**Product: hand-held lever pipe bender for 15 and 22 mm copper tube**

**Who needs it, and why**
- Plumbers and heating fitters bend tube on site to save fittings and joints.
- They work in unfinished buildings, often without a bench or power.

**What it must do**
- Bend half-hard copper tube to EN 1057, R250: 15 x 0.7 mm and 22 x 0.9 mm.
- Make any bend up to 90 degrees, with enough travel for 3 degrees of springback.
- Leave no wrinkles or visible flattening.
- Change from one tube size to the other without tools.

**Targets**
- Centre-line bend radius: at most 60 mm for 15 mm tube and 100 mm for 22 mm tube.
- Force at each hand: at most 250 N when bending 22 mm tube.
- Length folded for carrying: at most 850 mm.
- Mass, with everything needed for both sizes: at most 5.5 kg.

**Use and environment**
- Held in both hands, or with one handle braced on the floor.
- Damp, dusty sites; carried loose in a van; handled with wet or greasy hands.

**Volume and supply**
- 5,000 a year, sold through trade merchants.
- We are a hand-tool maker with sawing, presswork, welding, CNC machining and assembly. Regular suppliers cover castings, forgings, mouldings, extrusions, sheet metal, springs, heat treatment, plating, painting and fasteners.

---

**What the tube demands**

1. **Bending moment.** Tube at 250 MPa bends fully at 250 x (D³ − d³)/6. That gives 36 N m for 15 x 0.7 mm and 100 N m for 22 x 0.9 mm. I allow 30 to 50% more for hardening and friction, so the large tube may need 130 to 150 N m.

2. **Bend radii.** The groove roots are at 44 and 76 mm, so the tube centre lines run at 51.5 and 87 mm. The outside of the bend stretches by 7.5/51.5 = 15% and 11/87 = 13%.

3. **Support all round.** Unsupported tube flattens. Each size gets a grooved former inside the bend and a loose grooved guide outside it. With the tube in place, the guide's lips stop 0.3 mm (15 mm tube) and 0.6 mm (22 mm tube) short of the former's rim.

**One pivot, two sizes**

4. **A former on each side of the arm.** A single exchangeable former would have to come off its clamped pivot, which needs a spanner. Two formers stacked on one side of the arm would avoid that. The small one would have to lie next to the arm, because the large one would block its roller's axle, so the 22 mm tube would lie at least 42 mm from the arm's mid-plane. Here it lies at 24 mm. At 5 kN the sideways moment is 120 N m instead of 210 N m.

5. **Rollers, not sliding shoes.** At 3.4 kN and a friction of 0.15, a shoe 111 mm from the pivot costs 57 N m, or about 100 N more at the hand. A 34 mm roller on a 16.85 mm shoulder halves that.

6. **Roller lead.** With a straight tube in place, the guides clear their rollers by 1.7 and 3.4 mm. The large roller therefore bears 13 degrees ahead of the bend, with a lever of 131 x sin 13° = 29.5 mm. Its force is 100/0.0295 = 3.4 kN, and I design for 5 kN. A 1 mm gap would shorten the lever to 16 mm and raise the force to 6.2 kN.

7. **Travel.** A 22 mm bend ends after 90 degrees, 3 for springback, 8 for the leaning tail and 13 for roller lead: 114 degrees from square. The arm swings 90.6 degrees each way from the centre line. At the end of that bend the handles are still 23 degrees apart.

**Carrying the load round the frame**

8. **Locator.** One swinging piece has a hook for each tube. The 22 mm bend starts 42.5 mm from its hook, so the hook takes 100/0.0425 = 2.4 kN, or 3.5 kN with the 50% allowance. I design for 4.15 kN. Each hook reaches past the line from its bolt through the tube centre, so the load draws it on. A wave washer holds it by friction where the hand leaves it.

9. **Pivot.** Hook and roller together press the large former with about 9 kN. Between the ears this bends the bolt with 9,000 x 19 x 50.75/69.75 = 124 N m. The 13 mm shank of an M12 fit bolt sees 577 MPa. The nut's preload, about 30/(0.2 x 0.012) = 12.5 kN, adds 94 MPa, which makes 671 MPa against a yield of 940 MPa. An M10 fit bolt, with an 11 mm shank, would reach 952 MPa in bending alone.

10. **Clamped formers, free arm.** The formers and a steel sleeve fill the 61 mm throat to within 0.15 mm. The nut closes that gap and clamps them, while the arm's 22.3 mm eye turns on the 22.55 mm sleeve. A flat heel on each former bears on the bracket and stops it turning.

11. **Arm.** The large roller pulls 24 mm out of the arm's plane. At 5 kN this puts about 230 MPa in the section, which is 33 mm wide with a 10 mm web and 14 mm edges. Beside the roller the hand's pull adds 250 N x 469 mm = 117 N m in the plane of swing, or about 52 MPa. I choose 42CrMo4, quenched and tempered. A lug beside the eye meets the bracket at both ends of the swing.

12. **Handles.** Both are 25 x 3 mm S355 tube. They lie 72 mm apart along the pivot, so the grips pass each other with about 40 mm between them. The hand centres are 600 mm out on the moving handle and 490 mm on the fixed one. At 583 mm the moving hand would need up to 150/0.583 = 257 N, 7 N over the target.

**Making 5,000 a year**

- **Bracket:** sand-cast ductile iron with a cored throat. It needs 1 degree of draft and 1.5 mm of stock in the throat. Throat and pivot holes are cut in one set-up.
- **Formers:** pressure die-cast A380 aluminium. The back is cored between ribs, and each groove covers less than 180 degrees so that slides can form it. Iron formers of this shape would weigh 2.6 times as much.
- **Arm and locator:** drop forged with 6 degrees of draft, then machined and heat treated. The arm's holes are cut from one zero because they set the roller gaps.
- **Handles:** sawn from stock tube. One is turned for a press fit; the other is reamed and crimped.
- **Guides:** one extruded 6061-T6 section for each size, sawn to length.
- **Rollers and sleeve:** turned from free-cutting steel, with bore and outside in one chucking.
- **Roller screws and locator bolt:** cold headed from 23MnB4, thread rolled and hardened.
- **Grips:** moulded NBR.
- **Protection:** powder coat on bracket, arm, locator and handles, with fits masked; zinc on rollers, sleeve and screws.
- **Bought:** DIN 609 M12 x 100 fit bolt, M12 locknut and washer, DIN 137 A10 curved spring washer as the wave washer.

**Putting it together**

1. Press the fixed handle into the bracket until it is flush with the socket's back.
2. Fork the locator over the bracket's tongue. Fit the wave washer and tighten the bolt to 12 N m with thread locker.
3. Slide both formers into the throat.
4. Crimp the moving handle on the arm. Fit the greased sleeve and rollers, and tighten the roller screws to 90 N m with thread locker.
5. Slide the arm between the formers. Fit the pivot bolt and washer, and tighten the nut to 30 N m.
6. Push on the grips and pack both guides.

**Check against the brief**

- **Tube sizes:** met; the grooves are 15.2 and 22.2 mm wide.
- **90 degrees plus 3:** the arm has the travel, but the large guide is slightly too short. The 31 mm from locator to bend, 159 mm of arc and 30 mm of roller lead use all of its 220 mm, with no margin if it slips. Running clearance adds about 1 mm to the lead, so this guide must be lengthened before release; the model still has it at 220 mm.
- **No wrinkles or flattening:** to be tested.
- **Size change without tools:** met; swap the guide and use the other hook.
- **Bend radius:** met, 51.5 and 87 mm against limits of 60 and 100 mm.
- **250 N at each hand:** missed. Pulling square to its handle, the moving hand needs 130 to 150 N m/0.6 m = 217 to 250 N. That leaves no margin, so the pull is to be measured; if it is higher, the moving handle must grow. The fixed hand, on its shorter lever, needs 265 to 306 N. Bracing the fixed handle on the floor relieves that hand, and the rollers and pivot must be kept greased. Held free, the hands can pull only toward each other. The bend starts with the arm 8 + 13 = 21 degrees from square. There the line between them passes 0.27 m from the pivot, so each needs up to 150/0.27 = 556 N; a 600 mm lever on the fixed handle too would only move that line out to 0.30 m. The instructions must therefore call for the fixed handle to be braced on the floor for 22 mm tube. Held free, the tool still misses the target, and the buyer has yet to be asked whether bracing may be a condition for this size. The 40 mm between the grips must be tried with gloves on.
- **Folded length:** met, about 772 mm over hook and grip, with 850 mm allowed.
- **Mass:** estimated at 4.98 kg with both guides, under the 5.5 kg target; to be weighed.
- **Site conditions:** coatings and grips to be tested.
- **5,000 a year:** the processes suit it; tooling is not costed.

**Weak spots**

- I estimate 150 MPa in the large former at the start of a bend, against a yield of 160 MPa. It needs a load test. A former that breaks in mid-pull can throw the fitter, so before that test and any release it must be thickened where the stress peaks, to bring the estimate down to 160/1.5 = 107 MPa; this costs some mass and makes porosity likelier. Until then the margin of 1.5 is missed. Where the stress peaks, and how much metal can go there and still cast sound, has to be worked out; the model doesn't have this thickening yet.
- The formers' thick hubs freeze last and may be porous; cut sample castings open.
- At the loose end of the tolerances, running clearance reaches about 0.23 mm at the pivot and 0.26 mm at the rollers. This adds slightly to the roller lead.
- There is no angle scale. The user judges the bend and its springback by eye. Bending trials must settle whether the formers need angle marks.

design.py (build123d, millimetres) builds the pieces and their assembly, and ends with product, the parts list, where each made piece names the folder of its shop programs. Its other words: bodies: what moves as one, the first standing still; joins: how the copies of a body hold; joints: a tree, each at 0 in the pose drawn; holds_by: the pair that keeps a setting, or hand, or load; loose: taken away before the rest moves; flexible: thin and springy; stops: copies that meet at the end of a range; order: each copy with the way it comes from, and how far; show: about six seconds of the product at work; stands: false if it is held, hung or bolted down; set: formed after fitting; yearly: how many are made in a year; spec: the ratings, loads, sizes and flows of such a product; tolerances: datums, sizes and fits that matter, by piece.

FILE: design.py
"""Two-lever hand bender for 15 and 22 mm copper tube."""
from math import acos, asin, atan2, cos, degrees, hypot, radians, sin, sqrt, tan
from types import SimpleNamespace

from build123d import *


# The head: the pivot is Z, the arm swings in z = 0, and X is the bracket's centre line.
# Grooves and hooks take copper tube to EN 1057, 15 and 22 mm outside.
# lean turns the start of the bend into the groove; web, front and back are the heights of a former's web and of its hub's ends
# seat_x, where a former's heel bears on the bracket
SMALL = SimpleNamespace(tube=15, root=44, outer=55, rim=20, rim_r=43, web_r=34, level=20, start_x=-6, end_angle=-72, lean=0,
                        seat_x=-17, notch=(22, 4), web=3, front=3, back=-11.3,
                        label_w=7, label_arc=26, roller_x=88, guide_l=170, guide_w=16, guide_h=14)
LARGE = SimpleNamespace(tube=22, root=76, outer=92, rim=27, rim_r=75, web_r=64, level=-24, start_x=5, end_angle=-52, lean=8,
                        seat_x=-13, notch=(55, 20), web=4, front=10, back=-14,
                        label_w=10, label_arc=16, roller_x=131, guide_l=220, guide_w=22, guide_h=18)

# Formers and guides
GROOVE_PLAY, GROOVE_FLARE, GUIDE_LIP, LIP_R = 0.2, 5, 1.5, 0.7
WEB, DIE_DRAFT, LABEL_ANGLE, LABEL_DEPTH = 6, 1.5, 16, 0.4
RAMP_DEPTH, RAMP_ANGLE = 1, 15  # eases the groove's start
RIBS, WEB_RIB, POCKET_W, POCKET_R, POCKET_FLOOR, POCKET_DRAFT = 5, 5, 5, 2, 1, 3
HUB_D, PAD_D, HEEL_Y, HEEL_PLAY, DIE_STOCK = 26, 23, 22, 0.3, 0.5

# Pivot: the nut clamps ears, formers and sleeve, and the arm turns on the sleeve
PIVOT_D, PIVOT_SHANK, PIVOT_L, PIVOT_THREAD, PIVOT_BORE, PIVOT_CORE = 12, 13, 100, 22.5, 13.1, 11.9
EYE_BORE, RUNNING, SIDE_PLAY, STACK_PLAY, WASHER_T = 18, 0.15, 0.2, 0.15, 2.5
HUB_BAND, SLEEVE_BAND = 0.06, 0.03  # on each end face, so that the stack slides into the throat and the nut can close its play
SLEEVE_Z = LARGE.level + LARGE.front
SLEEVE_L = SMALL.level + SMALL.back - SLEEVE_Z - STACK_PLAY

# Bracket
EAR_R, EAR_T, BACK_X, SIDE_Y, NOTCH_X = 17, 9, -36, -27, -23
HORN, HORN_R, SAND_DRAFT, SAND_STOCK = (-16, -41), 3.5, 1, 1.5
TONGUE_X, TONGUE_T, TONGUE_H = -30, 10, 32  # for the locator's fork
SPOT_D, SPOT_DEPTH, NUT_PAD_D, NUT_PAD_H = 21, 1.5, 26, 1  # seats for the pivot bolt's head and the nut's washer
THROAT_TOP, THROAT_BOTTOM = SMALL.level + SMALL.front, LARGE.level + LARGE.back
TOP, BOTTOM = THROAT_TOP + EAR_T, THROAT_BOTTOM - EAR_T - NUT_PAD_H
SOCKET_D, SOCKET_L, SOCKET_BORE, PRESS = 38, 58, 24.5, 0.06
SOCKET_BACK, SOCKET_OFFSET, SOCKET_Z, FIXED_ANGLE = -42, -34, -72, -47.2
KNEE_X, KNEE_Y, NECK_SLANT = -16, -13, 139  # the neck's inner side follows the socket

# Arm and handles
ARM_L, ARM_W, ARM_T, ARM_WEB, ARM_EDGE, ARM_ANGLE = 158, 33, 14, 10, 4, -65.2
BOSS_D, BOSS_Z, EYE_Z, EYE_CUT = 27, SMALL.level + SMALL.back - SIDE_PLAY, -SLEEVE_Z - SIDE_PLAY, 32
LUG_L, LUG_R, LUG_Z = 20, -LARGE.seat_x - 0.2, -LARGE.level - LARGE.web - 0.5  # the stop beside the eye
ARM_SWING = 90.6  # each way from the centre line, until a flank of the lug meets the large former's seat
FORGE_DRAFT, FORGE_STOCK = 6, 1
HANDLE_D, HANDLE_X, MOVING_L, FIXED_L = 25, 161, 487, 580
HANDLE_WALL, SPIGOT_D, SPIGOT_L, SPIGOT_R, MOUTH_D, MOUTH_L, LEAD_IN = 3, 19.15, 60, 1, 19.2, 66, 1
SEAT_L = SOCKET_L + 2  # the fixed handle is pressed in until it is flush with the socket's back
COLLAR_D, DENTS, DENT_R, DENT_DEPTH = 22, (13, 39), 8, 3
GRIP_D, GRIP_L, GRIP_END, GRIP_BAND, GRIP_STEP = 30, 104, 4, 12, 0.4
GRIP_BORE = 24  # stretched over the tube

# Rollers and their screws
ROLLER_D, ROLLER_L, RECESS_D, RECESS_DEPTH, ROLLER_CHAMFER = 34, 24, 22.5, 2, 1
ROLLER_BORE, NECK_D, NECK_L, NECK_R = 17, 10.86, 2.6, 0.5
HEAD_D, HEAD_H, HEAD_EDGE, HEAD_FLAT, KEY, KEY_DEPTH = 21, 6.5, 1.5, 11, 8.1, 5
SCREW_D, SCREW_PITCH, SCREW_L = 12, 1.75, 14
SHOULDER_D, SHOULDER_L = ROLLER_BORE - RUNNING, ROLLER_L - RECESS_DEPTH + 2 * SIDE_PLAY  # the shoulder seats on the arm and leaves the roller free

# Locator, from its bolt: x along it, y toward the small former
LOCATOR_W, LOCATOR_H, LOCATOR_ANGLE, LOCATOR_SWING, FORK_L = 23, 17, -4, 20, 32
HOOK_T, HOOK_WRAP, HOOK_EASE, HOOK_PLAY, HOOK_STOCK, RIB_T = 7, 55, 1, 0.2, 1.5, 8
RIB = [(64, 0, 0), (101, -8, 0), (108, -24, 0), (105, -32, 0), (115, -30, 8), (115, 0, 36), (64, 29, 0)]  # x, y, radius
FLUTE_X, FLUTE_L, FLUTE_W, FLUTE_DEPTH = 57, 40, 7, 2
FORK_R, FORK_PLAY, FORK_SPOT, CHEEK_BORE, PILOT_BORE = 12.5, 0.3, 20, 10, 6.6
CHEEK_Z = LOCATOR_W / 2 - FORGE_STOCK
BOLT_Y, BOLT_D, BOLT_PITCH, BOLT_NECK_D, BOLT_NECK_L, BOLT_FLATS, BOLT_HEAD = -3, 8, 1.25, 6.4, 2, 16, 5
WAVE_T, WAVE_GAP, WAVE_BITE = 0.8, 1.4, 0.1  # the bolt's shoulder squeezes the wave washer from 2 to this gap
BOLT_SHOULDER = CHEEK_Z - (TONGUE_T + FORK_PLAY) / 2 + WAVE_GAP
PILOT_L = (LOCATOR_W - TONGUE_T + FORK_PLAY) / 2

HEX_RADIUS, HEX_CHAMFER, TIP_CHAMFER = 0.58, 0.07, 0.6  # of bolts and nuts: the first two per size across flats
FOOT = (Align.CENTER, Align.CENTER, Align.MIN)
HANG = (Align.CENTER, Align.CENTER, Align.MAX)
FAR_SIDE = Plane.XY.rotated((180, 0, 0))
SOCKET = Rot(0, 0, FIXED_ANGLE) * Pos(SOCKET_BACK, SOCKET_OFFSET, SOCKET_Z) * Plane.YZ.location


def polar(radius, angle):
    return radius * cos(radians(angle)), radius * sin(radians(angle))


def arc(radius, middle, span):
    return Edge.make_circle(radius, start_angle=middle - span / 2, end_angle=middle + span / 2)


def outline(*corners):
    """A polygon through corners (x, y, radius)."""
    with BuildSketch() as shape:
        Polygon(*[c[:2] for c in corners], align=None)
        for x, y, radius in corners:
            if radius:
                fillet(shape.vertices().sort_by_distance((x, y, 0))[0], radius)
    return shape.sketch


def contour(start, *legs):
    """A closed run of tangent legs that sets out along X: a length, or an arc's (radius, angle)."""
    with BuildSketch() as shape:
        with BuildLine():
            at, way = Vector(start), Vector(1, 0)
            for leg in legs:
                edge = JernArc(at, way, *leg) if isinstance(leg, tuple) else Line(at, at + way * leg)
                at, way = edge @ 1, edge % 1
        make_face()
    return shape.sketch


def bracket_casting():
    under = BOTTOM + NUT_PAD_H
    horn_tangent = polar(EAR_R, degrees(atan2(HORN[1], HORN[0]) - asin(EAR_R / hypot(*HORN))) + 90)
    back = [(0, EAR_R, 0), (BACK_X, EAR_R, 2), (BACK_X, SIDE_Y, 2)]
    with BuildPart() as casting:
        with BuildSketch(Plane.XY.offset(TOP)):
            add(outline(*back, (NOTCH_X, SIDE_Y, 3), (*HORN, HORN_R), (*horn_tangent, 0)))
            Circle(EAR_R)
        extrude(amount=SOCKET_Z - TOP)
        draft(casting.faces().filter_by(Plane.XY, reverse=True), Plane.XY.offset(TOP), SAND_DRAFT)
        fillet(casting.edges().group_by(Axis.Z)[-1], 1.8)
        with BuildSketch(Plane.XZ):  # the throat between the ears
            roof, floor = THROAT_TOP - SAND_STOCK, THROAT_BOTTOM + SAND_STOCK
            near, far = SMALL.seat_x + SAND_STOCK, LARGE.seat_x + SAND_STOCK
            tongue, half = TONGUE_X + TONGUE_T / 2 + SAND_STOCK, TONGUE_H / 2 - SAND_STOCK
            add(outline((2 * EAR_R, roof, 0), (near, roof, 3), (near, half, 2), (tongue, half, 3),
                        (tongue, -half, 3), (far, -half, 2), (far, floor, 3), (2 * EAR_R, floor, 0)))
        extrude(amount=-2 * SIDE_Y, both=True, mode=Mode.SUBTRACT)
        with BuildSketch(Plane.YZ):  # only the near ear has the horn
            side = [(SIDE_Y - (TOP - z) * tan(radians(SAND_DRAFT)), z) for z in (SOCKET_Z, THROAT_TOP)]
            Polygon(*side, (2 * SIDE_Y, THROAT_TOP), (2 * SIDE_Y, SOCKET_Z), align=None)
        extrude(amount=-BACK_X, both=True, mode=Mode.SUBTRACT)
        with BuildPart(mode=Mode.SUBTRACT) as bay:  # room for the nut under the far ear
            with BuildSketch(Plane.XY.offset(SOCKET_Z)):
                behind = Vector(KNEE_X, KNEE_Y) + polar(SOCKET_L, NECK_SLANT)
                add(outline((KNEE_X, 2 * SIDE_Y, 0), (2 * EAR_R, 2 * SIDE_Y, 0), (2 * EAR_R, behind.Y, 0), (behind.X, behind.Y, 0), (KNEE_X, KNEE_Y, 8)))
            extrude(amount=under - SOCKET_Z)
            fillet(bay.edges().group_by(Axis.Z)[-1], 2)
        neck = casting.faces().sort_by(Axis.Z)[0].vertices()
        corners = [neck.sort_by_distance(p)[0] for p in ((KNEE_X, SIDE_Y, SOCKET_Z), (BACK_X, EAR_R, SOCKET_Z))]
        fillet([e for e in casting.edges() if any(v in corners for v in e.vertices()) and e.center().Z > SOCKET_Z + 1], 3)
        with Locations((0, 0, under)):  # pad for the nut
            Cylinder(NUT_PAD_D / 2, NUT_PAD_H + SAND_STOCK, align=HANG)
        with BuildSketch(Plane(SOCKET * Plane.XZ.location)):  # handle socket
            add(outline((0, 0, 0), (SOCKET_D / 2, 1, 2), (SOCKET_D / 2, SOCKET_L - 1, 2), (0, SOCKET_L, 0)))
        revolve(axis=Axis.Z.located(SOCKET))
        fillet(casting.edges(Select.NEW), 2)
    return casting.part


def make_bracket():
    with BuildPart() as bracket:
        add(bracket_casting())
        with BuildSketch(Plane.XZ):
            for size, ear in ((SMALL, THROAT_TOP), (LARGE, THROAT_BOTTOM)):
                with Locations((size.seat_x, ear / 2)):
                    Rectangle(3 * EAR_R, abs(ear), align=(Align.MIN, Align.CENTER))
            with Locations((TONGUE_X, 0)):
                Rectangle(4 * TONGUE_T, TONGUE_H)
                Rectangle(TONGUE_T, TONGUE_H, mode=Mode.SUBTRACT)
        extrude(amount=-2 * SIDE_Y, both=True, mode=Mode.SUBTRACT)
        with Locations((0, 0, BOTTOM)):
            Cylinder(NUT_PAD_D / 2 + 1, SAND_STOCK, align=HANG, mode=Mode.SUBTRACT)
        with Locations((0, 0, TOP)):
            CounterBoreHole(PIVOT_BORE / 2, SPOT_D / 2, SPOT_DEPTH)
        with Locations(Pos(TONGUE_X, BOLT_Y) * Plane.YZ.location):
            Hole(BOLT_D / 2)
        with Locations(SOCKET):
            Hole(SOCKET_BORE / 2)
    return bracket.part


def former_wheel(size):
    groove = (size.tube + GROOVE_PLAY) / 2
    centre, (flank_x, flank_y) = size.root + groove, polar(groove, 90 + GROOVE_FLARE)
    mouth = flank_y + (size.outer - centre - flank_x) * tan(radians(GROOVE_FLARE))
    lip = [(centre + flank_x, flank_y, 0), (size.outer, mouth, LIP_R), (size.outer, size.rim / 2, LIP_R)]
    hub = [(PAD_D / 2 + 0.5, size.web, 3), (PAD_D / 2, size.front, 1)] if size.front > size.web else []
    with BuildPart() as wheel:
        with BuildSketch(Plane.XZ):
            add(outline(*[(x, -z, radius) for x, z, radius in lip[::-1]], *lip, (size.rim_r, size.rim / 2, 1), (size.web_r, size.web, 3),
                        *hub, (0, size.front, 0), (0, -size.rim / 2, 0)))
            with Locations((centre, 0)):
                Circle(groove, mode=Mode.SUBTRACT)
        revolve(axis=Axis.Z)
        with Locations(Rot(0, 0, -degrees(asin(size.start_x / size.root))) * Pos(0, centre - RAMP_DEPTH) * Rot(0, 0, RAMP_ANGLE)):
            Cylinder(groove - GROOVE_PLAY, size.tube, rotation=(0, 90, 0), mode=Mode.SUBTRACT)
    return wheel.part


def former_outline(size):
    """The flat heel bears on the bracket and keeps the former from turning"""
    heel, far = size.seat_x + HEEL_PLAY - DIE_STOCK, 2 * size.outer
    return outline((heel, HEEL_Y, 1), (heel, -HEEL_Y, 1), (-HEEL_Y / tan(radians(size.end_angle)), -HEEL_Y, 8),
                   (*polar(far, size.end_angle), 0), (far, -size.outer, 0), (far, far, 0), (size.start_x, far, 0), (size.start_x, *size.notch))


def former_sector(size):
    with BuildPart() as sector:
        extrude(former_outline(size), amount=size.rim, both=True, taper=DIE_DRAFT)
    return sector.part


def former_casting(size):
    first, last = degrees(acos((size.start_x + WEB_RIB / 2) / size.web_r)), size.end_angle + 3
    pitch, under_rim = (first - last) / (RIBS - 1), size.root - WEB - 1
    with BuildPart() as bays:  # the back is cored out between ribs
        with BuildSketch(Plane.XY.offset(size.web - WEB)):
            Circle(under_rim - POCKET_R)
            Circle(HUB_D / 2 + POCKET_R, mode=Mode.SUBTRACT)
            with PolarLocations(0, RIBS, last, RIBS * pitch):
                Rectangle(size.root, WEB_RIB + 2 * POCKET_R, align=(Align.MIN, Align.CENTER), mode=Mode.SUBTRACT)
            offset(amount=POCKET_R)
        extrude(amount=size.back, taper=-POCKET_DRAFT)
        fillet(bays.edges().group_by(Axis.Z)[-1], 1.5)
    with BuildPart() as pocket:  # each bay goes deeper under the rim
        with BuildSketch(Plane.XY.offset(POCKET_FLOOR)):
            SlotArc(arc(under_rim, pitch / 2, pitch - degrees((WEB_RIB + POCKET_W - 1) / under_rim)), POCKET_W)
        extrude(amount=-size.rim, taper=-POCKET_DRAFT)
        fillet(pocket.edges().group_by(Axis.Z)[-1], 2)
    with BuildPart() as sector:
        add(former_wheel(size))
        add(former_sector(size), mode=Mode.INTERSECT)
        add(bays.part, mode=Mode.SUBTRACT)
        with PolarLocations(0, RIBS - 1, last, first - last):
            add(pocket.part, mode=Mode.SUBTRACT)
        with BuildSketch(Plane.XY.offset(-size.rim / 2)):  # the hub's end
            Circle(PAD_D / 2)
        extrude(amount=size.back - DIE_STOCK + size.rim / 2, taper=POCKET_DRAFT)
        with BuildSketch(Plane.XY.offset(size.rim / 2)):  # sunk panel for the size
            SlotArc(arc((size.rim_r + size.outer) / 2, LABEL_ANGLE, size.label_arc), size.label_w)
        extrude(amount=-LABEL_DEPTH, mode=Mode.SUBTRACT)
        with BuildSketch():  # cored for the pivot
            Circle(PIVOT_CORE / 2)
        extrude(amount=size.rim, both=True, taper=-DIE_DRAFT, mode=Mode.SUBTRACT)
    return sector.part


def former(size):
    with BuildPart() as sector:
        add(former_casting(size))
        split(bisect_by=Plane.XY.offset(size.back))
        split(bisect_by=Plane.YZ.offset(size.seat_x + HEEL_PLAY))
        Hole(PIVOT_BORE / 2)
    return sector.part


def make_small_former():
    return former(SMALL)


def make_large_former():
    return former(LARGE)


def guide(size):
    groove = (size.tube + GROOVE_PLAY) / 2
    with BuildPart() as bar:
        with BuildSketch(Plane.YZ) as section:
            Rectangle(size.guide_h, size.guide_w, align=(Align.MIN, Align.CENTER))
            with Locations((size.guide_h + sqrt(groove**2 - (size.guide_w / 2 - GUIDE_LIP) ** 2), 0)):
                Circle(groove, mode=Mode.SUBTRACT)
            fillet(section.vertices(), LIP_R)
        extrude(amount=size.guide_l)
    return bar.part


def make_small_guide():
    return guide(SMALL)


def make_large_guide():
    return guide(LARGE)


def dents(radius):
    """The crimp's punches, two above and two below a handle that runs along X."""
    with BuildPart() as punches:
        with Locations(*[(x, 0, side * (HANDLE_D / 2 - DENT_DEPTH + DENT_R)) for x in DENTS for side in (1, -1)]):
            Cylinder(radius, 2 * HANDLE_D, rotation=(90, 0, 0))
    return punches.part


def arm_forging():
    half, spigot, end = ARM_W / 2, COLLAR_D / 2, HANDLE_X + SPIGOT_L
    with BuildPart() as forging:
        with BuildSketch():
            add(outline((0, half, 0), (0, -half, 0), (ARM_L, -half, 5), (ARM_L, half, 5)))
            Circle(half)
        extrude(amount=ARM_T / 2, both=True, taper=FORGE_DRAFT)
        fillet(forging.edges().group_by(Axis.Z)[0] + forging.edges().group_by(Axis.Z)[-1], 1.5)
        for side, bosses in ((Plane.XY, [0, SMALL.roller_x]), (FAR_SIDE, [LARGE.roller_x])):
            with BuildSketch(side.offset(ARM_T / 2)):  # sunk face between the raised edges
                with Locations((ARM_L / 2 - ARM_EDGE / 2, 0)):
                    RectangleRounded(ARM_L - ARM_EDGE, ARM_W - 2 * ARM_EDGE, 4)
            extrude(amount=(ARM_WEB - ARM_T) / 2, taper=25, mode=Mode.SUBTRACT)
            fillet(forging.faces(Select.LAST).filter_by(Plane.XY).sort_by(Axis(side.origin, side.z_dir))[0].edges(), 2)
            with BuildSketch(side.offset(BOSS_Z + FORGE_STOCK)):  # bosses for eye and rollers
                with Locations(*[(x, 0) for x in bosses]):
                    Circle(BOSS_D / 2)
            extrude(amount=-BOSS_Z, taper=-FORGE_DRAFT)
        with BuildSketch(FAR_SIDE.offset(LUG_Z + FORGE_STOCK)):  # the eye's long end and the stop lug
            SlotCenterPoint((LUG_L / 2, 0), (LUG_L, 0), BOSS_D)
        extrude(amount=-LUG_Z, taper=-FORGE_DRAFT)
        with BuildSketch():  # collar and spigot
            add(outline((ARM_L - 5, 0, 0), (end + 3, 0, 0), (end, spigot, 3), (ARM_L, spigot, 3), (ARM_L - 4, ARM_WEB / 2, 0)))
        revolve(axis=Axis.X)
        with Locations((HANDLE_X, 0, 0)):  # notches for the crimp
            add(dents(DENT_R + HANDLE_WALL), mode=Mode.SUBTRACT)
    return forging.part


def make_arm():
    with BuildPart() as arm:
        add(arm_forging())
        for side, x, z in ((Plane.XY, 0, BOSS_Z), (Plane.XY, SMALL.roller_x, BOSS_Z), (FAR_SIDE, LUG_L / 2, LUG_Z), (FAR_SIDE, LARGE.roller_x, BOSS_Z)):
            with Locations(side.location * Pos(x, 0, z)):
                Cylinder((LUG_L + BOSS_D) / 2 + FORGE_STOCK, 2 * FORGE_STOCK, align=FOOT, mode=Mode.SUBTRACT)
        with BuildSketch(FAR_SIDE.offset(LUG_Z)):  # the lug's flanks
            Circle(LUG_L + BOSS_D)
            SlotCenterPoint((LUG_L / 2, 0), (LUG_L, 0), 2 * LUG_R, mode=Mode.SUBTRACT)
        extrude(amount=EYE_Z - LUG_Z, mode=Mode.SUBTRACT)
        with Locations(FAR_SIDE.offset(EYE_Z)):  # room for the large former's hub
            Cylinder(EYE_CUT / 2, LUG_Z, align=FOOT, mode=Mode.SUBTRACT)
        with BuildSketch(Plane.XY.shift_origin((HANDLE_X, 0, 0))):  # the turned spigot, with its root radius and lead-in
            add(outline((0, HANDLE_D / 2, 0), (0, SPIGOT_D / 2, SPIGOT_R), (SPIGOT_L - 2 * LEAD_IN, SPIGOT_D / 2, 0),
                        (SPIGOT_L + 2 * LEAD_IN, SPIGOT_D / 2 - 2 * LEAD_IN, 0), (SPIGOT_L + 2 * LEAD_IN, HANDLE_D / 2, 0)))
        revolve(axis=Axis.X, mode=Mode.SUBTRACT)
        Hole(EYE_BORE / 2)
        with Locations((SMALL.roller_x, 0), (LARGE.roller_x, 0)):  # tapped, and counterbored to this size for the screws' necks
            Hole(SCREW_D / 2)
    return arm.part


def make_moving_handle():
    with BuildPart() as bore:
        Cylinder(HANDLE_D / 2 - HANDLE_WALL, MOVING_L, rotation=(0, 90, 0), align=FOOT)
        Cylinder(MOUTH_D / 2, MOUTH_L, rotation=(0, 90, 0), align=FOOT)  # reamed for the spigot
        add(dents(DENT_R + HANDLE_WALL), mode=Mode.SUBTRACT)
    with BuildPart() as handle:
        with BuildSketch(Plane.YZ):
            Circle(HANDLE_D / 2)
        extrude(amount=MOVING_L)
        add(dents(DENT_R), mode=Mode.SUBTRACT)
        fillet(handle.edges(Select.NEW), 2)
        add(bore.part, mode=Mode.SUBTRACT)
        chamfer(handle.faces().sort_by(Axis.X)[0].inner_wires()[0].edges(), LEAD_IN)  # clears the spigot's root
    return handle.part


def make_fixed_handle():
    with BuildPart() as handle:
        Cylinder((SOCKET_BORE + PRESS) / 2, SEAT_L, align=FOOT)  # seat in the socket
        chamfer(handle.edges().sort_by(Axis.Z)[0], LEAD_IN)
        with Locations((0, 0, SEAT_L)):
            Cylinder(HANDLE_D / 2, FIXED_L - SEAT_L, align=FOOT)
        Hole(HANDLE_D / 2 - HANDLE_WALL)
    return handle.part


def make_grip():
    waist, band = GRIP_D / 2, GRIP_D / 2 + GRIP_STEP
    with BuildPart() as grip:
        with BuildSketch(Plane.XZ):
            add(outline((GRIP_BORE / 2, 0, 0.8), (band, 0, 0.8), (band, GRIP_BAND, 5), (waist, GRIP_BAND + 2, 5),
                        (waist, GRIP_L - GRIP_BAND - 2, 5), (band, GRIP_L - GRIP_BAND, 5), (band, GRIP_L, 3), (0, GRIP_L, 0),
                        (0, GRIP_L - GRIP_END, 0), (GRIP_BORE / 2, GRIP_L - GRIP_END, 0.5)))
        revolve(axis=Axis.Z)
    return grip.part


def hook_x(size):
    """Where a tube's centre crosses the locator. The 22 mm tail leans, so that its bend, too, starts well inside the groove."""
    lean = radians(size.lean)
    return (size.root + size.tube / 2 - TONGUE_X * sin(lean)) / cos(lean) - BOLT_Y

def locator_forging():
    half, tip, root = LOCATOR_H / 2, (HOOK_T / 2, 180), 4
    near, far = [hook_x(size) + size.tube / 2 + HOOK_PLAY - HOOK_STOCK for size in (SMALL, LARGE)]
    near_r, far_r = [size.tube / 2 + HOOK_EASE for size in (SMALL, LARGE)]
    rise, drop = SMALL.level - half, -LARGE.level - half
    with BuildPart() as forging:
        with BuildSketch() as side:
            add(contour((0, -half), far - drop, (drop, -90), (far_r, -HOOK_WRAP), tip, (far_r + HOOK_T, HOOK_WRAP),
                        (drop + LOCATOR_H, 90), far - drop - LOCATOR_H - near - root, (root, -90), rise - root,
                        (near_r + HOOK_T, HOOK_WRAP), tip, (near_r, -HOOK_WRAP), (rise, -90), near - rise, (half, 180)))
            Circle(FORK_R)  # the fork's eye
            fillet(side.vertices().filter_by_position(Axis.X, half, FORK_R - 1), FORK_R)
        extrude(amount=LOCATOR_W / 2)
        draft(forging.faces().filter_by(Plane.XY, reverse=True), Plane.XY, FORGE_DRAFT)
        fillet(forging.edges().group_by(Axis.Z)[-1], 1.5)
        with BuildSketch(Plane.XY.offset(LOCATOR_W / 2)):
            with Locations((FLUTE_X, 0)):
                SlotOverall(FLUTE_L, FLUTE_W)
        extrude(amount=-FLUTE_DEPTH, taper=30, mode=Mode.SUBTRACT)
        mirror(about=Plane.XY)
        with BuildPart() as rib:  # backs both hooks
            with BuildSketch():
                add(outline(*RIB))
            extrude(amount=RIB_T / 2, taper=FORGE_DRAFT)
            fillet(rib.edges().group_by(Axis.Z)[-1], 2)
            mirror(about=Plane.XY)
        fillet(forging.edges(Select.NEW), 3)
    return forging.part


def make_locator():
    with BuildPart() as locator:
        add(locator_forging())
        Box(2 * FORK_L, 2 * LOCATOR_H, TONGUE_T + FORK_PLAY, mode=Mode.SUBTRACT)
        for size in (SMALL, LARGE):  # the hooks' seats are cut straight along the tube
            with Locations(Pos(hook_x(size), size.level) * Rot(0, -size.lean, 0)):
                Cylinder(size.tube / 2 + HOOK_PLAY, 2 * LOCATOR_W, mode=Mode.SUBTRACT)
        with Locations(FAR_SIDE.offset(LOCATOR_W / 2)):
            CounterBoreHole(CHEEK_BORE / 2, FORK_SPOT / 2, FORGE_STOCK, LOCATOR_W / 2)
        Hole(PILOT_BORE / 2)
    return locator.part


def make_roller():
    with BuildPart() as roller:
        Cylinder(ROLLER_D / 2, ROLLER_L, align=FOOT)
        chamfer(roller.edges().filter_by(GeomType.CIRCLE), ROLLER_CHAMFER)
        with Locations((0, 0, ROLLER_L)):
            CounterBoreHole(ROLLER_BORE / 2, RECESS_D / 2, RECESS_DEPTH)
    return roller.part


def make_roller_screw():
    top = SHOULDER_L + HEAD_H
    with BuildPart() as screw:
        with BuildSketch(Plane.XZ) as section:
            with BuildLine():
                side = Polyline((HEAD_FLAT / 2, top), (0, top), (0, -SCREW_L), (SCREW_D / 2, -SCREW_L), (SCREW_D / 2, -NECK_L),
                                (NECK_D / 2, -NECK_L), (NECK_D / 2, 0), (SHOULDER_D / 2, 0), (SHOULDER_D / 2, SHOULDER_L),
                                (HEAD_D / 2, SHOULDER_L), (HEAD_D / 2, SHOULDER_L + HEAD_EDGE))
                RadiusArc(side @ 1, side @ 0, -HEAD_D / 2)
            make_face()
            fillet(section.vertices().sort_by_distance((NECK_D / 2, 0, 0))[0], NECK_R)
        revolve(axis=Axis.Z)
        with BuildSketch(Plane.XY.offset(top)):  # for an 8 mm hexagon key to ISO 2936
            RegularPolygon(KEY / 2, 6, major_radius=False)
        extrude(amount=-KEY_DEPTH, mode=Mode.SUBTRACT)
    return screw.part


def hexagon(flats, height):
    with BuildPart() as head:
        Cylinder(flats * HEX_RADIUS, height, align=FOOT)
        chamfer(head.edges().filter_by(GeomType.CIRCLE), flats * HEX_CHAMFER)
        with BuildSketch():
            RegularPolygon(flats / 2, 6, major_radius=False)
        extrude(amount=height, mode=Mode.INTERSECT)
    return head.part


def hex_bolt(flats, height, *steps):
    """A hexagon head over the steps (diameter, length) of its shank."""
    with BuildPart() as bolt:
        add(hexagon(flats, height))
        for diameter, length in steps:
            with Locations(bolt.faces().sort_by(Axis.Z)[0].center()):
                Cylinder(diameter / 2, length, align=HANG)
        chamfer(bolt.edges().sort_by(Axis.Z)[0], TIP_CHAMFER)
    return bolt.part


def ring(bore, outside, height):
    with BuildPart() as plain:
        Cylinder(outside / 2, height, align=FOOT)
        Hole(bore / 2)
    return plain.part


def make_pivot_bolt():
    """A fit bolt to DIN 609: its plain shank runs through both ears."""
    return hex_bolt(18, 7.5, (PIVOT_SHANK, PIVOT_L - PIVOT_THREAD), (PIVOT_D, PIVOT_THREAD))


def make_pivot_nut():
    with BuildPart() as nut:
        add(hexagon(18, 10.8))
        with Locations((0, 0, 10.8)):
            Cone(8.45, 7.2, 3.6, align=FOOT)
        Hole(PIVOT_D / 2)
    return nut.part


def make_pivot_sleeve():
    with BuildPart() as sleeve:
        add(ring(PIVOT_BORE, EYE_BORE - RUNNING, SLEEVE_L))
    return sleeve.part


def make_locator_bolt():
    """The shoulder seats on the tongue; the fork's cheeks turn on it and on the plain pilot."""
    return hex_bolt(BOLT_FLATS, BOLT_HEAD, (CHEEK_BORE - RUNNING, BOLT_SHOULDER), (BOLT_NECK_D, BOLT_NECK_L),
                    (BOLT_D, TONGUE_T - BOLT_NECK_L), (PILOT_BORE - RUNNING, PILOT_L))


def make_washer():
    return ring(13, 24, WASHER_T)


def make_wave_washer():
    """DIN 137 A10: its rim presses on the fork and its crown on the bolt's head."""
    bore, outside, bow = 10.5, 18, WAVE_GAP + 2 * WAVE_BITE - WAVE_T
    with BuildPart() as washer:
        with BuildSketch(Plane.XZ):
            with BuildLine():
                bows = [ThreePointArc((-outside / 2, z), (0, z + bow), (outside / 2, z)) for z in (0, WAVE_T)]
                for end in (0, 1):
                    Line(bows[0] @ end, bows[1] @ end)
            make_face()
        extrude(amount=outside, both=True)
        add(ring(bore, outside - 0.01, 2 * WAVE_GAP), mode=Mode.INTERSECT)
    return washer.part


HEAD = Pos(0, 0, SOCKET_D / 2 - SOCKET_Z)
ARM = HEAD * Rot(0, 0, ARM_ANGLE)
NEAR_ROLLER = ARM * Pos(SMALL.roller_x, 0, BOSS_Z)
FAR_ROLLER = ARM * Rot(180, 0, 0) * Pos(LARGE.roller_x, 0, BOSS_Z)
LOCATOR = HEAD * Pos(TONGUE_X + FORK_PLAY / 2, BOLT_Y) * Plane.YZ.location * Rot(0, 0, LOCATOR_ANGLE)
FORK_FACE = LOCATOR * Rot(180, 0, 0) * Pos(0, 0, CHEEK_Z)
SMALL_GUIDE = Pos(97, -87.5, SMALL.guide_w / 2) * Rot(0, 0, -40)
LARGE_GUIDE = Pos(122, -53, LARGE.guide_w / 2) * Rot(0, 0, -37)

if __name__ == "__main__":
    roller, screw, grip = make_roller(), make_roller_screw(), make_grip()
    assembly = Compound(children=[
        HEAD * make_bracket(),  # Bracket-1
        HEAD * SOCKET * make_fixed_handle(),  # Fixed handle-1
        HEAD * SOCKET * Pos(0, 0, FIXED_L + GRIP_END - GRIP_L) * grip,  # Grip-1
        HEAD * Pos(0, 0, SMALL.level) * make_small_former(),  # Small former-1
        HEAD * Pos(0, 0, LARGE.level) * make_large_former(),  # Large former-1
        HEAD * Pos(0, 0, SLEEVE_Z) * make_pivot_sleeve(),  # Pivot sleeve-1
        HEAD * Pos(0, 0, TOP - SPOT_DEPTH) * make_pivot_bolt(),  # Pivot bolt-1
        HEAD * Pos(0, 0, BOTTOM - WASHER_T) * make_washer(),  # Washer-1
        HEAD * Pos(0, 0, BOTTOM - WASHER_T) * Rot(180, 0, -FIXED_ANGLE) * make_pivot_nut(),  # Pivot nut-1
        ARM * make_arm(),  # Arm-1
        ARM * Pos(HANDLE_X, 0, 0) * make_moving_handle(),  # Moving handle-1
        ARM * Pos(HANDLE_X + MOVING_L + GRIP_END - GRIP_L, 0, 0) * Rot(0, 90, 0) * grip,  # Grip-2
        *[place * Pos(0, 0, SIDE_PLAY) * roller for place in (NEAR_ROLLER, FAR_ROLLER)],  # Roller
        *[place * screw for place in (NEAR_ROLLER, FAR_ROLLER)],  # Roller screw
        LOCATOR * make_locator(),  # Locator-1
        FORK_FACE * Pos(0, 0, -WAVE_BITE) * make_wave_washer(),  # Wave washer-1
        FORK_FACE * Pos(0, 0, WAVE_GAP) * make_locator_bolt(),  # Locator bolt-1
        SMALL_GUIDE * make_small_guide(),  # Small guide-1
        LARGE_GUIDE * make_large_guide(),  # Large guide-1
    ])

BLUE = "#1c339c paint"
SWING = [-ARM_SWING - ARM_ANGLE, ARM_SWING - ARM_ANGLE]
HOOK = [-LOCATOR_SWING - LOCATOR_ANGLE, LOCATOR_SWING - LOCATOR_ANGLE]
PULL = 114  # a right angle, with springback, the tail's lean and the roller's lead
product = {
    "name": "Lever pipe bender, 15 and 22 mm",
    "yearly": 5000,
    "pieces": {
        "Bracket": {"folder": "bracket", "material": "ductile iron", "finish": BLUE},
        "Fixed handle": {"folder": "fixed_handle", "material": "structural steel S355", "finish": BLUE},
        "Moving handle": {"folder": "moving_handle", "material": "structural steel S355", "finish": BLUE, "set": True},
        "Arm": {"folder": "arm", "material": "alloy steel 42CrMo4", "finish": BLUE, "threads": [
            {"male": False, "d": SCREW_D, "pitch": SCREW_PITCH, "from": [size.roller_x, 0, side * (BOSS_Z - NECK_L)], "to": [size.roller_x, 0, -side * ARM_WEB / 2]}
            for side, size in ((1, SMALL), (-1, LARGE))]},
        "Locator": {"folder": "locator", "material": "steel C45", "finish": BLUE},
        "Small former": {"folder": "small_former", "material": "aluminium A380", "finish": "cast aluminium"},
        "Large former": {"folder": "large_former", "material": "aluminium A380", "finish": "cast aluminium"},
        "Small guide": {"folder": "small_guide", "material": "aluminium 6061-T6", "finish": "aluminium"},
        "Large guide": {"folder": "large_guide", "material": "aluminium 6061-T6", "finish": "aluminium"},
        "Roller": {"folder": "roller", "material": "free-cutting steel 11SMnPb30", "finish": "zinc steel"},
        "Roller screw": {"folder": "roller_screw", "material": "bolt steel 23MnB4", "finish": "zinc steel", "threads": [
            {"male": True, "d": SCREW_D, "pitch": SCREW_PITCH, "from": [0, 0, -NECK_L], "to": [0, 0, -SCREW_L]}]},
        "Grip": {"folder": "grip", "material": "rubber NBR", "finish": "black rubber"},
        "Pivot sleeve": {"folder": "pivot_sleeve", "material": "free-cutting steel 11SMnPb30", "finish": "zinc steel"},
        "Locator bolt": {"folder": "locator_bolt", "material": "bolt steel 23MnB4", "finish": "zinc steel", "threads": [
            {"male": True, "d": BOLT_D, "pitch": BOLT_PITCH, "from": [0, 0, -BOLT_SHOULDER - BOLT_NECK_L], "to": [0, 0, -BOLT_SHOULDER - TONGUE_T]}]},
        "Pivot bolt": {"bought": "hexagon fit bolt DIN 609 M12x100, 10.9", "material": "steel", "finish": "zinc steel", "grams": 117, "threads": [
            {"male": True, "d": PIVOT_D, "pitch": 1.75, "from": [0, 0, PIVOT_THREAD - PIVOT_L], "to": [0, 0, -PIVOT_L]}]},
        "Pivot nut": {"bought": "ISO7040 M12"},  # tightened to 30 N m
        "Washer": {"bought": "ISO7089 M12"},
        "Wave washer": {"bought": "curved spring washer DIN 137 A10", "material": "spring steel", "finish": "blackened steel", "grams": 1, "flexible": True},
    },
    "bodies": {
        "frame": ["Bracket-1"],
        "arm": ["Arm-1", "Moving handle-1", "Grip-2", "Roller screw-1", "Roller screw-2"],
        "near roller": ["Roller-1"],
        "far roller": ["Roller-2"],
        "locator": ["Locator-1"],
        "small guide": ["Small guide-1"],
        "large guide": ["Large guide-1"],
    },
    "joins": [
        ["Fixed handle-1", "Bracket-1", "press"],
        ["Moving handle-1", "Arm-1", "crimp"],
        ["Grip-1", "Fixed handle-1", "press"],  # stretched on
        ["Grip-2", "Moving handle-1", "press"],  # stretched on
        ["Locator bolt-1", "Bracket-1", "glue"],  # tightened to 12 N m with thread locker
        *[[f"Roller screw-{n}", "Arm-1", "glue"] for n in (1, 2)],  # tightened to 90 N m with thread locker
    ],
    "joints": [
        {"name": "swing", "type": "hinge", "on": "frame", "moves": "arm", "at": HEAD.position, "axis": [0, 0, 1], "range": SWING, "holds_by": "hand"},
        {"name": "hook", "type": "hinge", "on": "frame", "moves": "locator", "at": LOCATOR.position, "axis": [1, 0, 0], "range": HOOK,
         "holds_by": ["Wave washer-1", "Locator-1"]},
        {"name": "roll 15", "type": "hinge", "on": "arm", "moves": "near roller", "at": NEAR_ROLLER.position, "axis": [0, 0, 1]},
        {"name": "roll 22", "type": "hinge", "on": "arm", "moves": "far roller", "at": FAR_ROLLER.position, "axis": [0, 0, 1]},
        # the guides have no track: they lie by the tool, and in use rock round the former between tube and roller
        *[{"name": "pick up " + body, "type": "slide", "on": "frame", "moves": body, "at": place.position, "axis": [0, 0, 1], "range": [0, 150], "loose": True}
          for body, place in (("small guide", SMALL_GUIDE), ("large guide", LARGE_GUIDE))],
    ],
    "stops": [*[{"joint": "swing", "at": end, "between": ["Arm-1", "Bracket-1"]} for end in SWING],
              *[{"joint": "hook", "at": end, "between": ["Locator-1", "Bracket-1"]} for end in HOOK]],
    "order": [
        {"put": ["Bracket-1"]},
        {"put": ["Fixed handle-1"], "from": [*polar(1, FIXED_ANGLE), 0], "travel": SOCKET_L + 10},
        {"put": ["Locator-1"], "from": [0, 1, 0], "travel": 40},
        {"put": ["Wave washer-1"], "from": [-1, 0, 0], "travel": 30},
        {"put": ["Locator bolt-1"], "from": [-1, 0, 0], "travel": LOCATOR_W + 10},
        {"put": ["Large former-1"], "from": [1, 0, 0], "travel": 50},
        {"put": ["Small former-1"], "from": [1, 0, 0], "travel": 120},
        {"group": "lever", "steps": [
            {"put": ["Arm-1"]},
            {"put": ["Moving handle-1"], "from": [*polar(1, ARM_ANGLE), 0], "travel": SPIGOT_L + 10},
            {"put": ["Pivot sleeve-1"], "from": [0, 0, 1], "travel": SLEEVE_L + 10},
            {"put": ["Roller-1"], "from": [0, 0, 1], "travel": 20},
            {"put": ["Roller screw-1"], "from": [0, 0, 1], "travel": 50},
            {"put": ["Roller-2"], "from": [0, 0, -1], "travel": 20},
            {"put": ["Roller screw-2"], "from": [0, 0, -1], "travel": 50}]},
        {"put": ["@lever"], "from": [*polar(1, ARM_ANGLE - 10), 0], "travel": 120},
        {"put": ["Pivot bolt-1"], "from": [0, 0, 1], "travel": PIVOT_L + 10},
        {"put": ["Washer-1"], "from": [0, 0, -1], "travel": 50},
        {"put": ["Pivot nut-1"], "from": [0, 0, -1], "travel": 50},
        {"put": ["Grip-1"], "from": [*polar(1, FIXED_ANGLE), 0], "travel": GRIP_L + 10},
        {"put": ["Grip-2"], "from": [*polar(1, ARM_ANGLE), 0], "travel": GRIP_L + 10},
        {"put": ["Small guide-1", "Large guide-1"], "from": [0, 0, 1], "travel": 30},  # only packed with the tool
    ],
    "show": [
        {"move": {"swing": 90 - ARM_ANGLE, "hook": HOOK[0]}, "seconds": 1.5},
        {"move": {"hook": -LOCATOR_ANGLE}, "seconds": 0.6},
        {"move": {"swing": 90 - PULL - ARM_ANGLE, **{f"roll {s.tube}": -PULL * (2 * s.root + s.tube) / ROLLER_D for s in (SMALL, LARGE)}}, "seconds": 2.5},
        {"move": {"hook": HOOK[1]}, "seconds": 0.6},
        {"move": {"swing": 0, "hook": 0}, "seconds": 1},
    ],
    "spec": {"loads": [  # bending 22 mm copper: the hands, and the tube on hook, former and roller
        {"joint": "swing", "newtons": 250},
        {"on": "Grip-1", "newtons": 300, "way": [*polar(1, FIXED_ANGLE + 90), 0]},
        {"on": "Locator-1", "newtons": 4150, "way": [*polar(hook_x(LARGE), 90 - LARGE.lean), LARGE.level],
         "at": HEAD.position + (TONGUE_X, BOLT_Y + hook_x(LARGE) + LARGE.tube / 2, LARGE.level)},
        # at the bend's start hook and roller press together, and the hook also pulls sideways
        {"on": "Large former-1", "newtons": 9000, "way": [*polar(-9, 90 - LARGE.lean), 1], "at": HEAD.position + (*polar(LARGE.root, 90 - LARGE.lean), LARGE.level)},
        {"on": "Large former-1", "newtons": 5000, "way": [-1, 0, 0], "at": HEAD.position + (LARGE.root, 0, LARGE.level)},
        {"on": "Roller-2", "newtons": 5000, "way": [*polar(1, ARM_ANGLE), 0], "at": (ARM * Pos(LARGE.roller_x - ROLLER_D / 2, 0, LARGE.level)).position},
    ]},
    "tolerances": {
        **{name: {"features": [{"at": [PIVOT_BORE / 2 + 1, 0, z], "place": band} for z in ends]}
           for name, ends, band in (("Small former", (SMALL.back, SMALL.front), HUB_BAND), ("Large former", (LARGE.back, LARGE.front), HUB_BAND),
                                    ("Pivot sleeve", (0, SLEEVE_L), SLEEVE_BAND))},
        "Fixed handle": {"features": [{"at": [(SOCKET_BORE + PRESS) / 2, 0, SEAT_L / 2], "size": "h7"}]},  # stays tight in the socket's H7
    },
    "stands": False,  # it is held in the hands
}
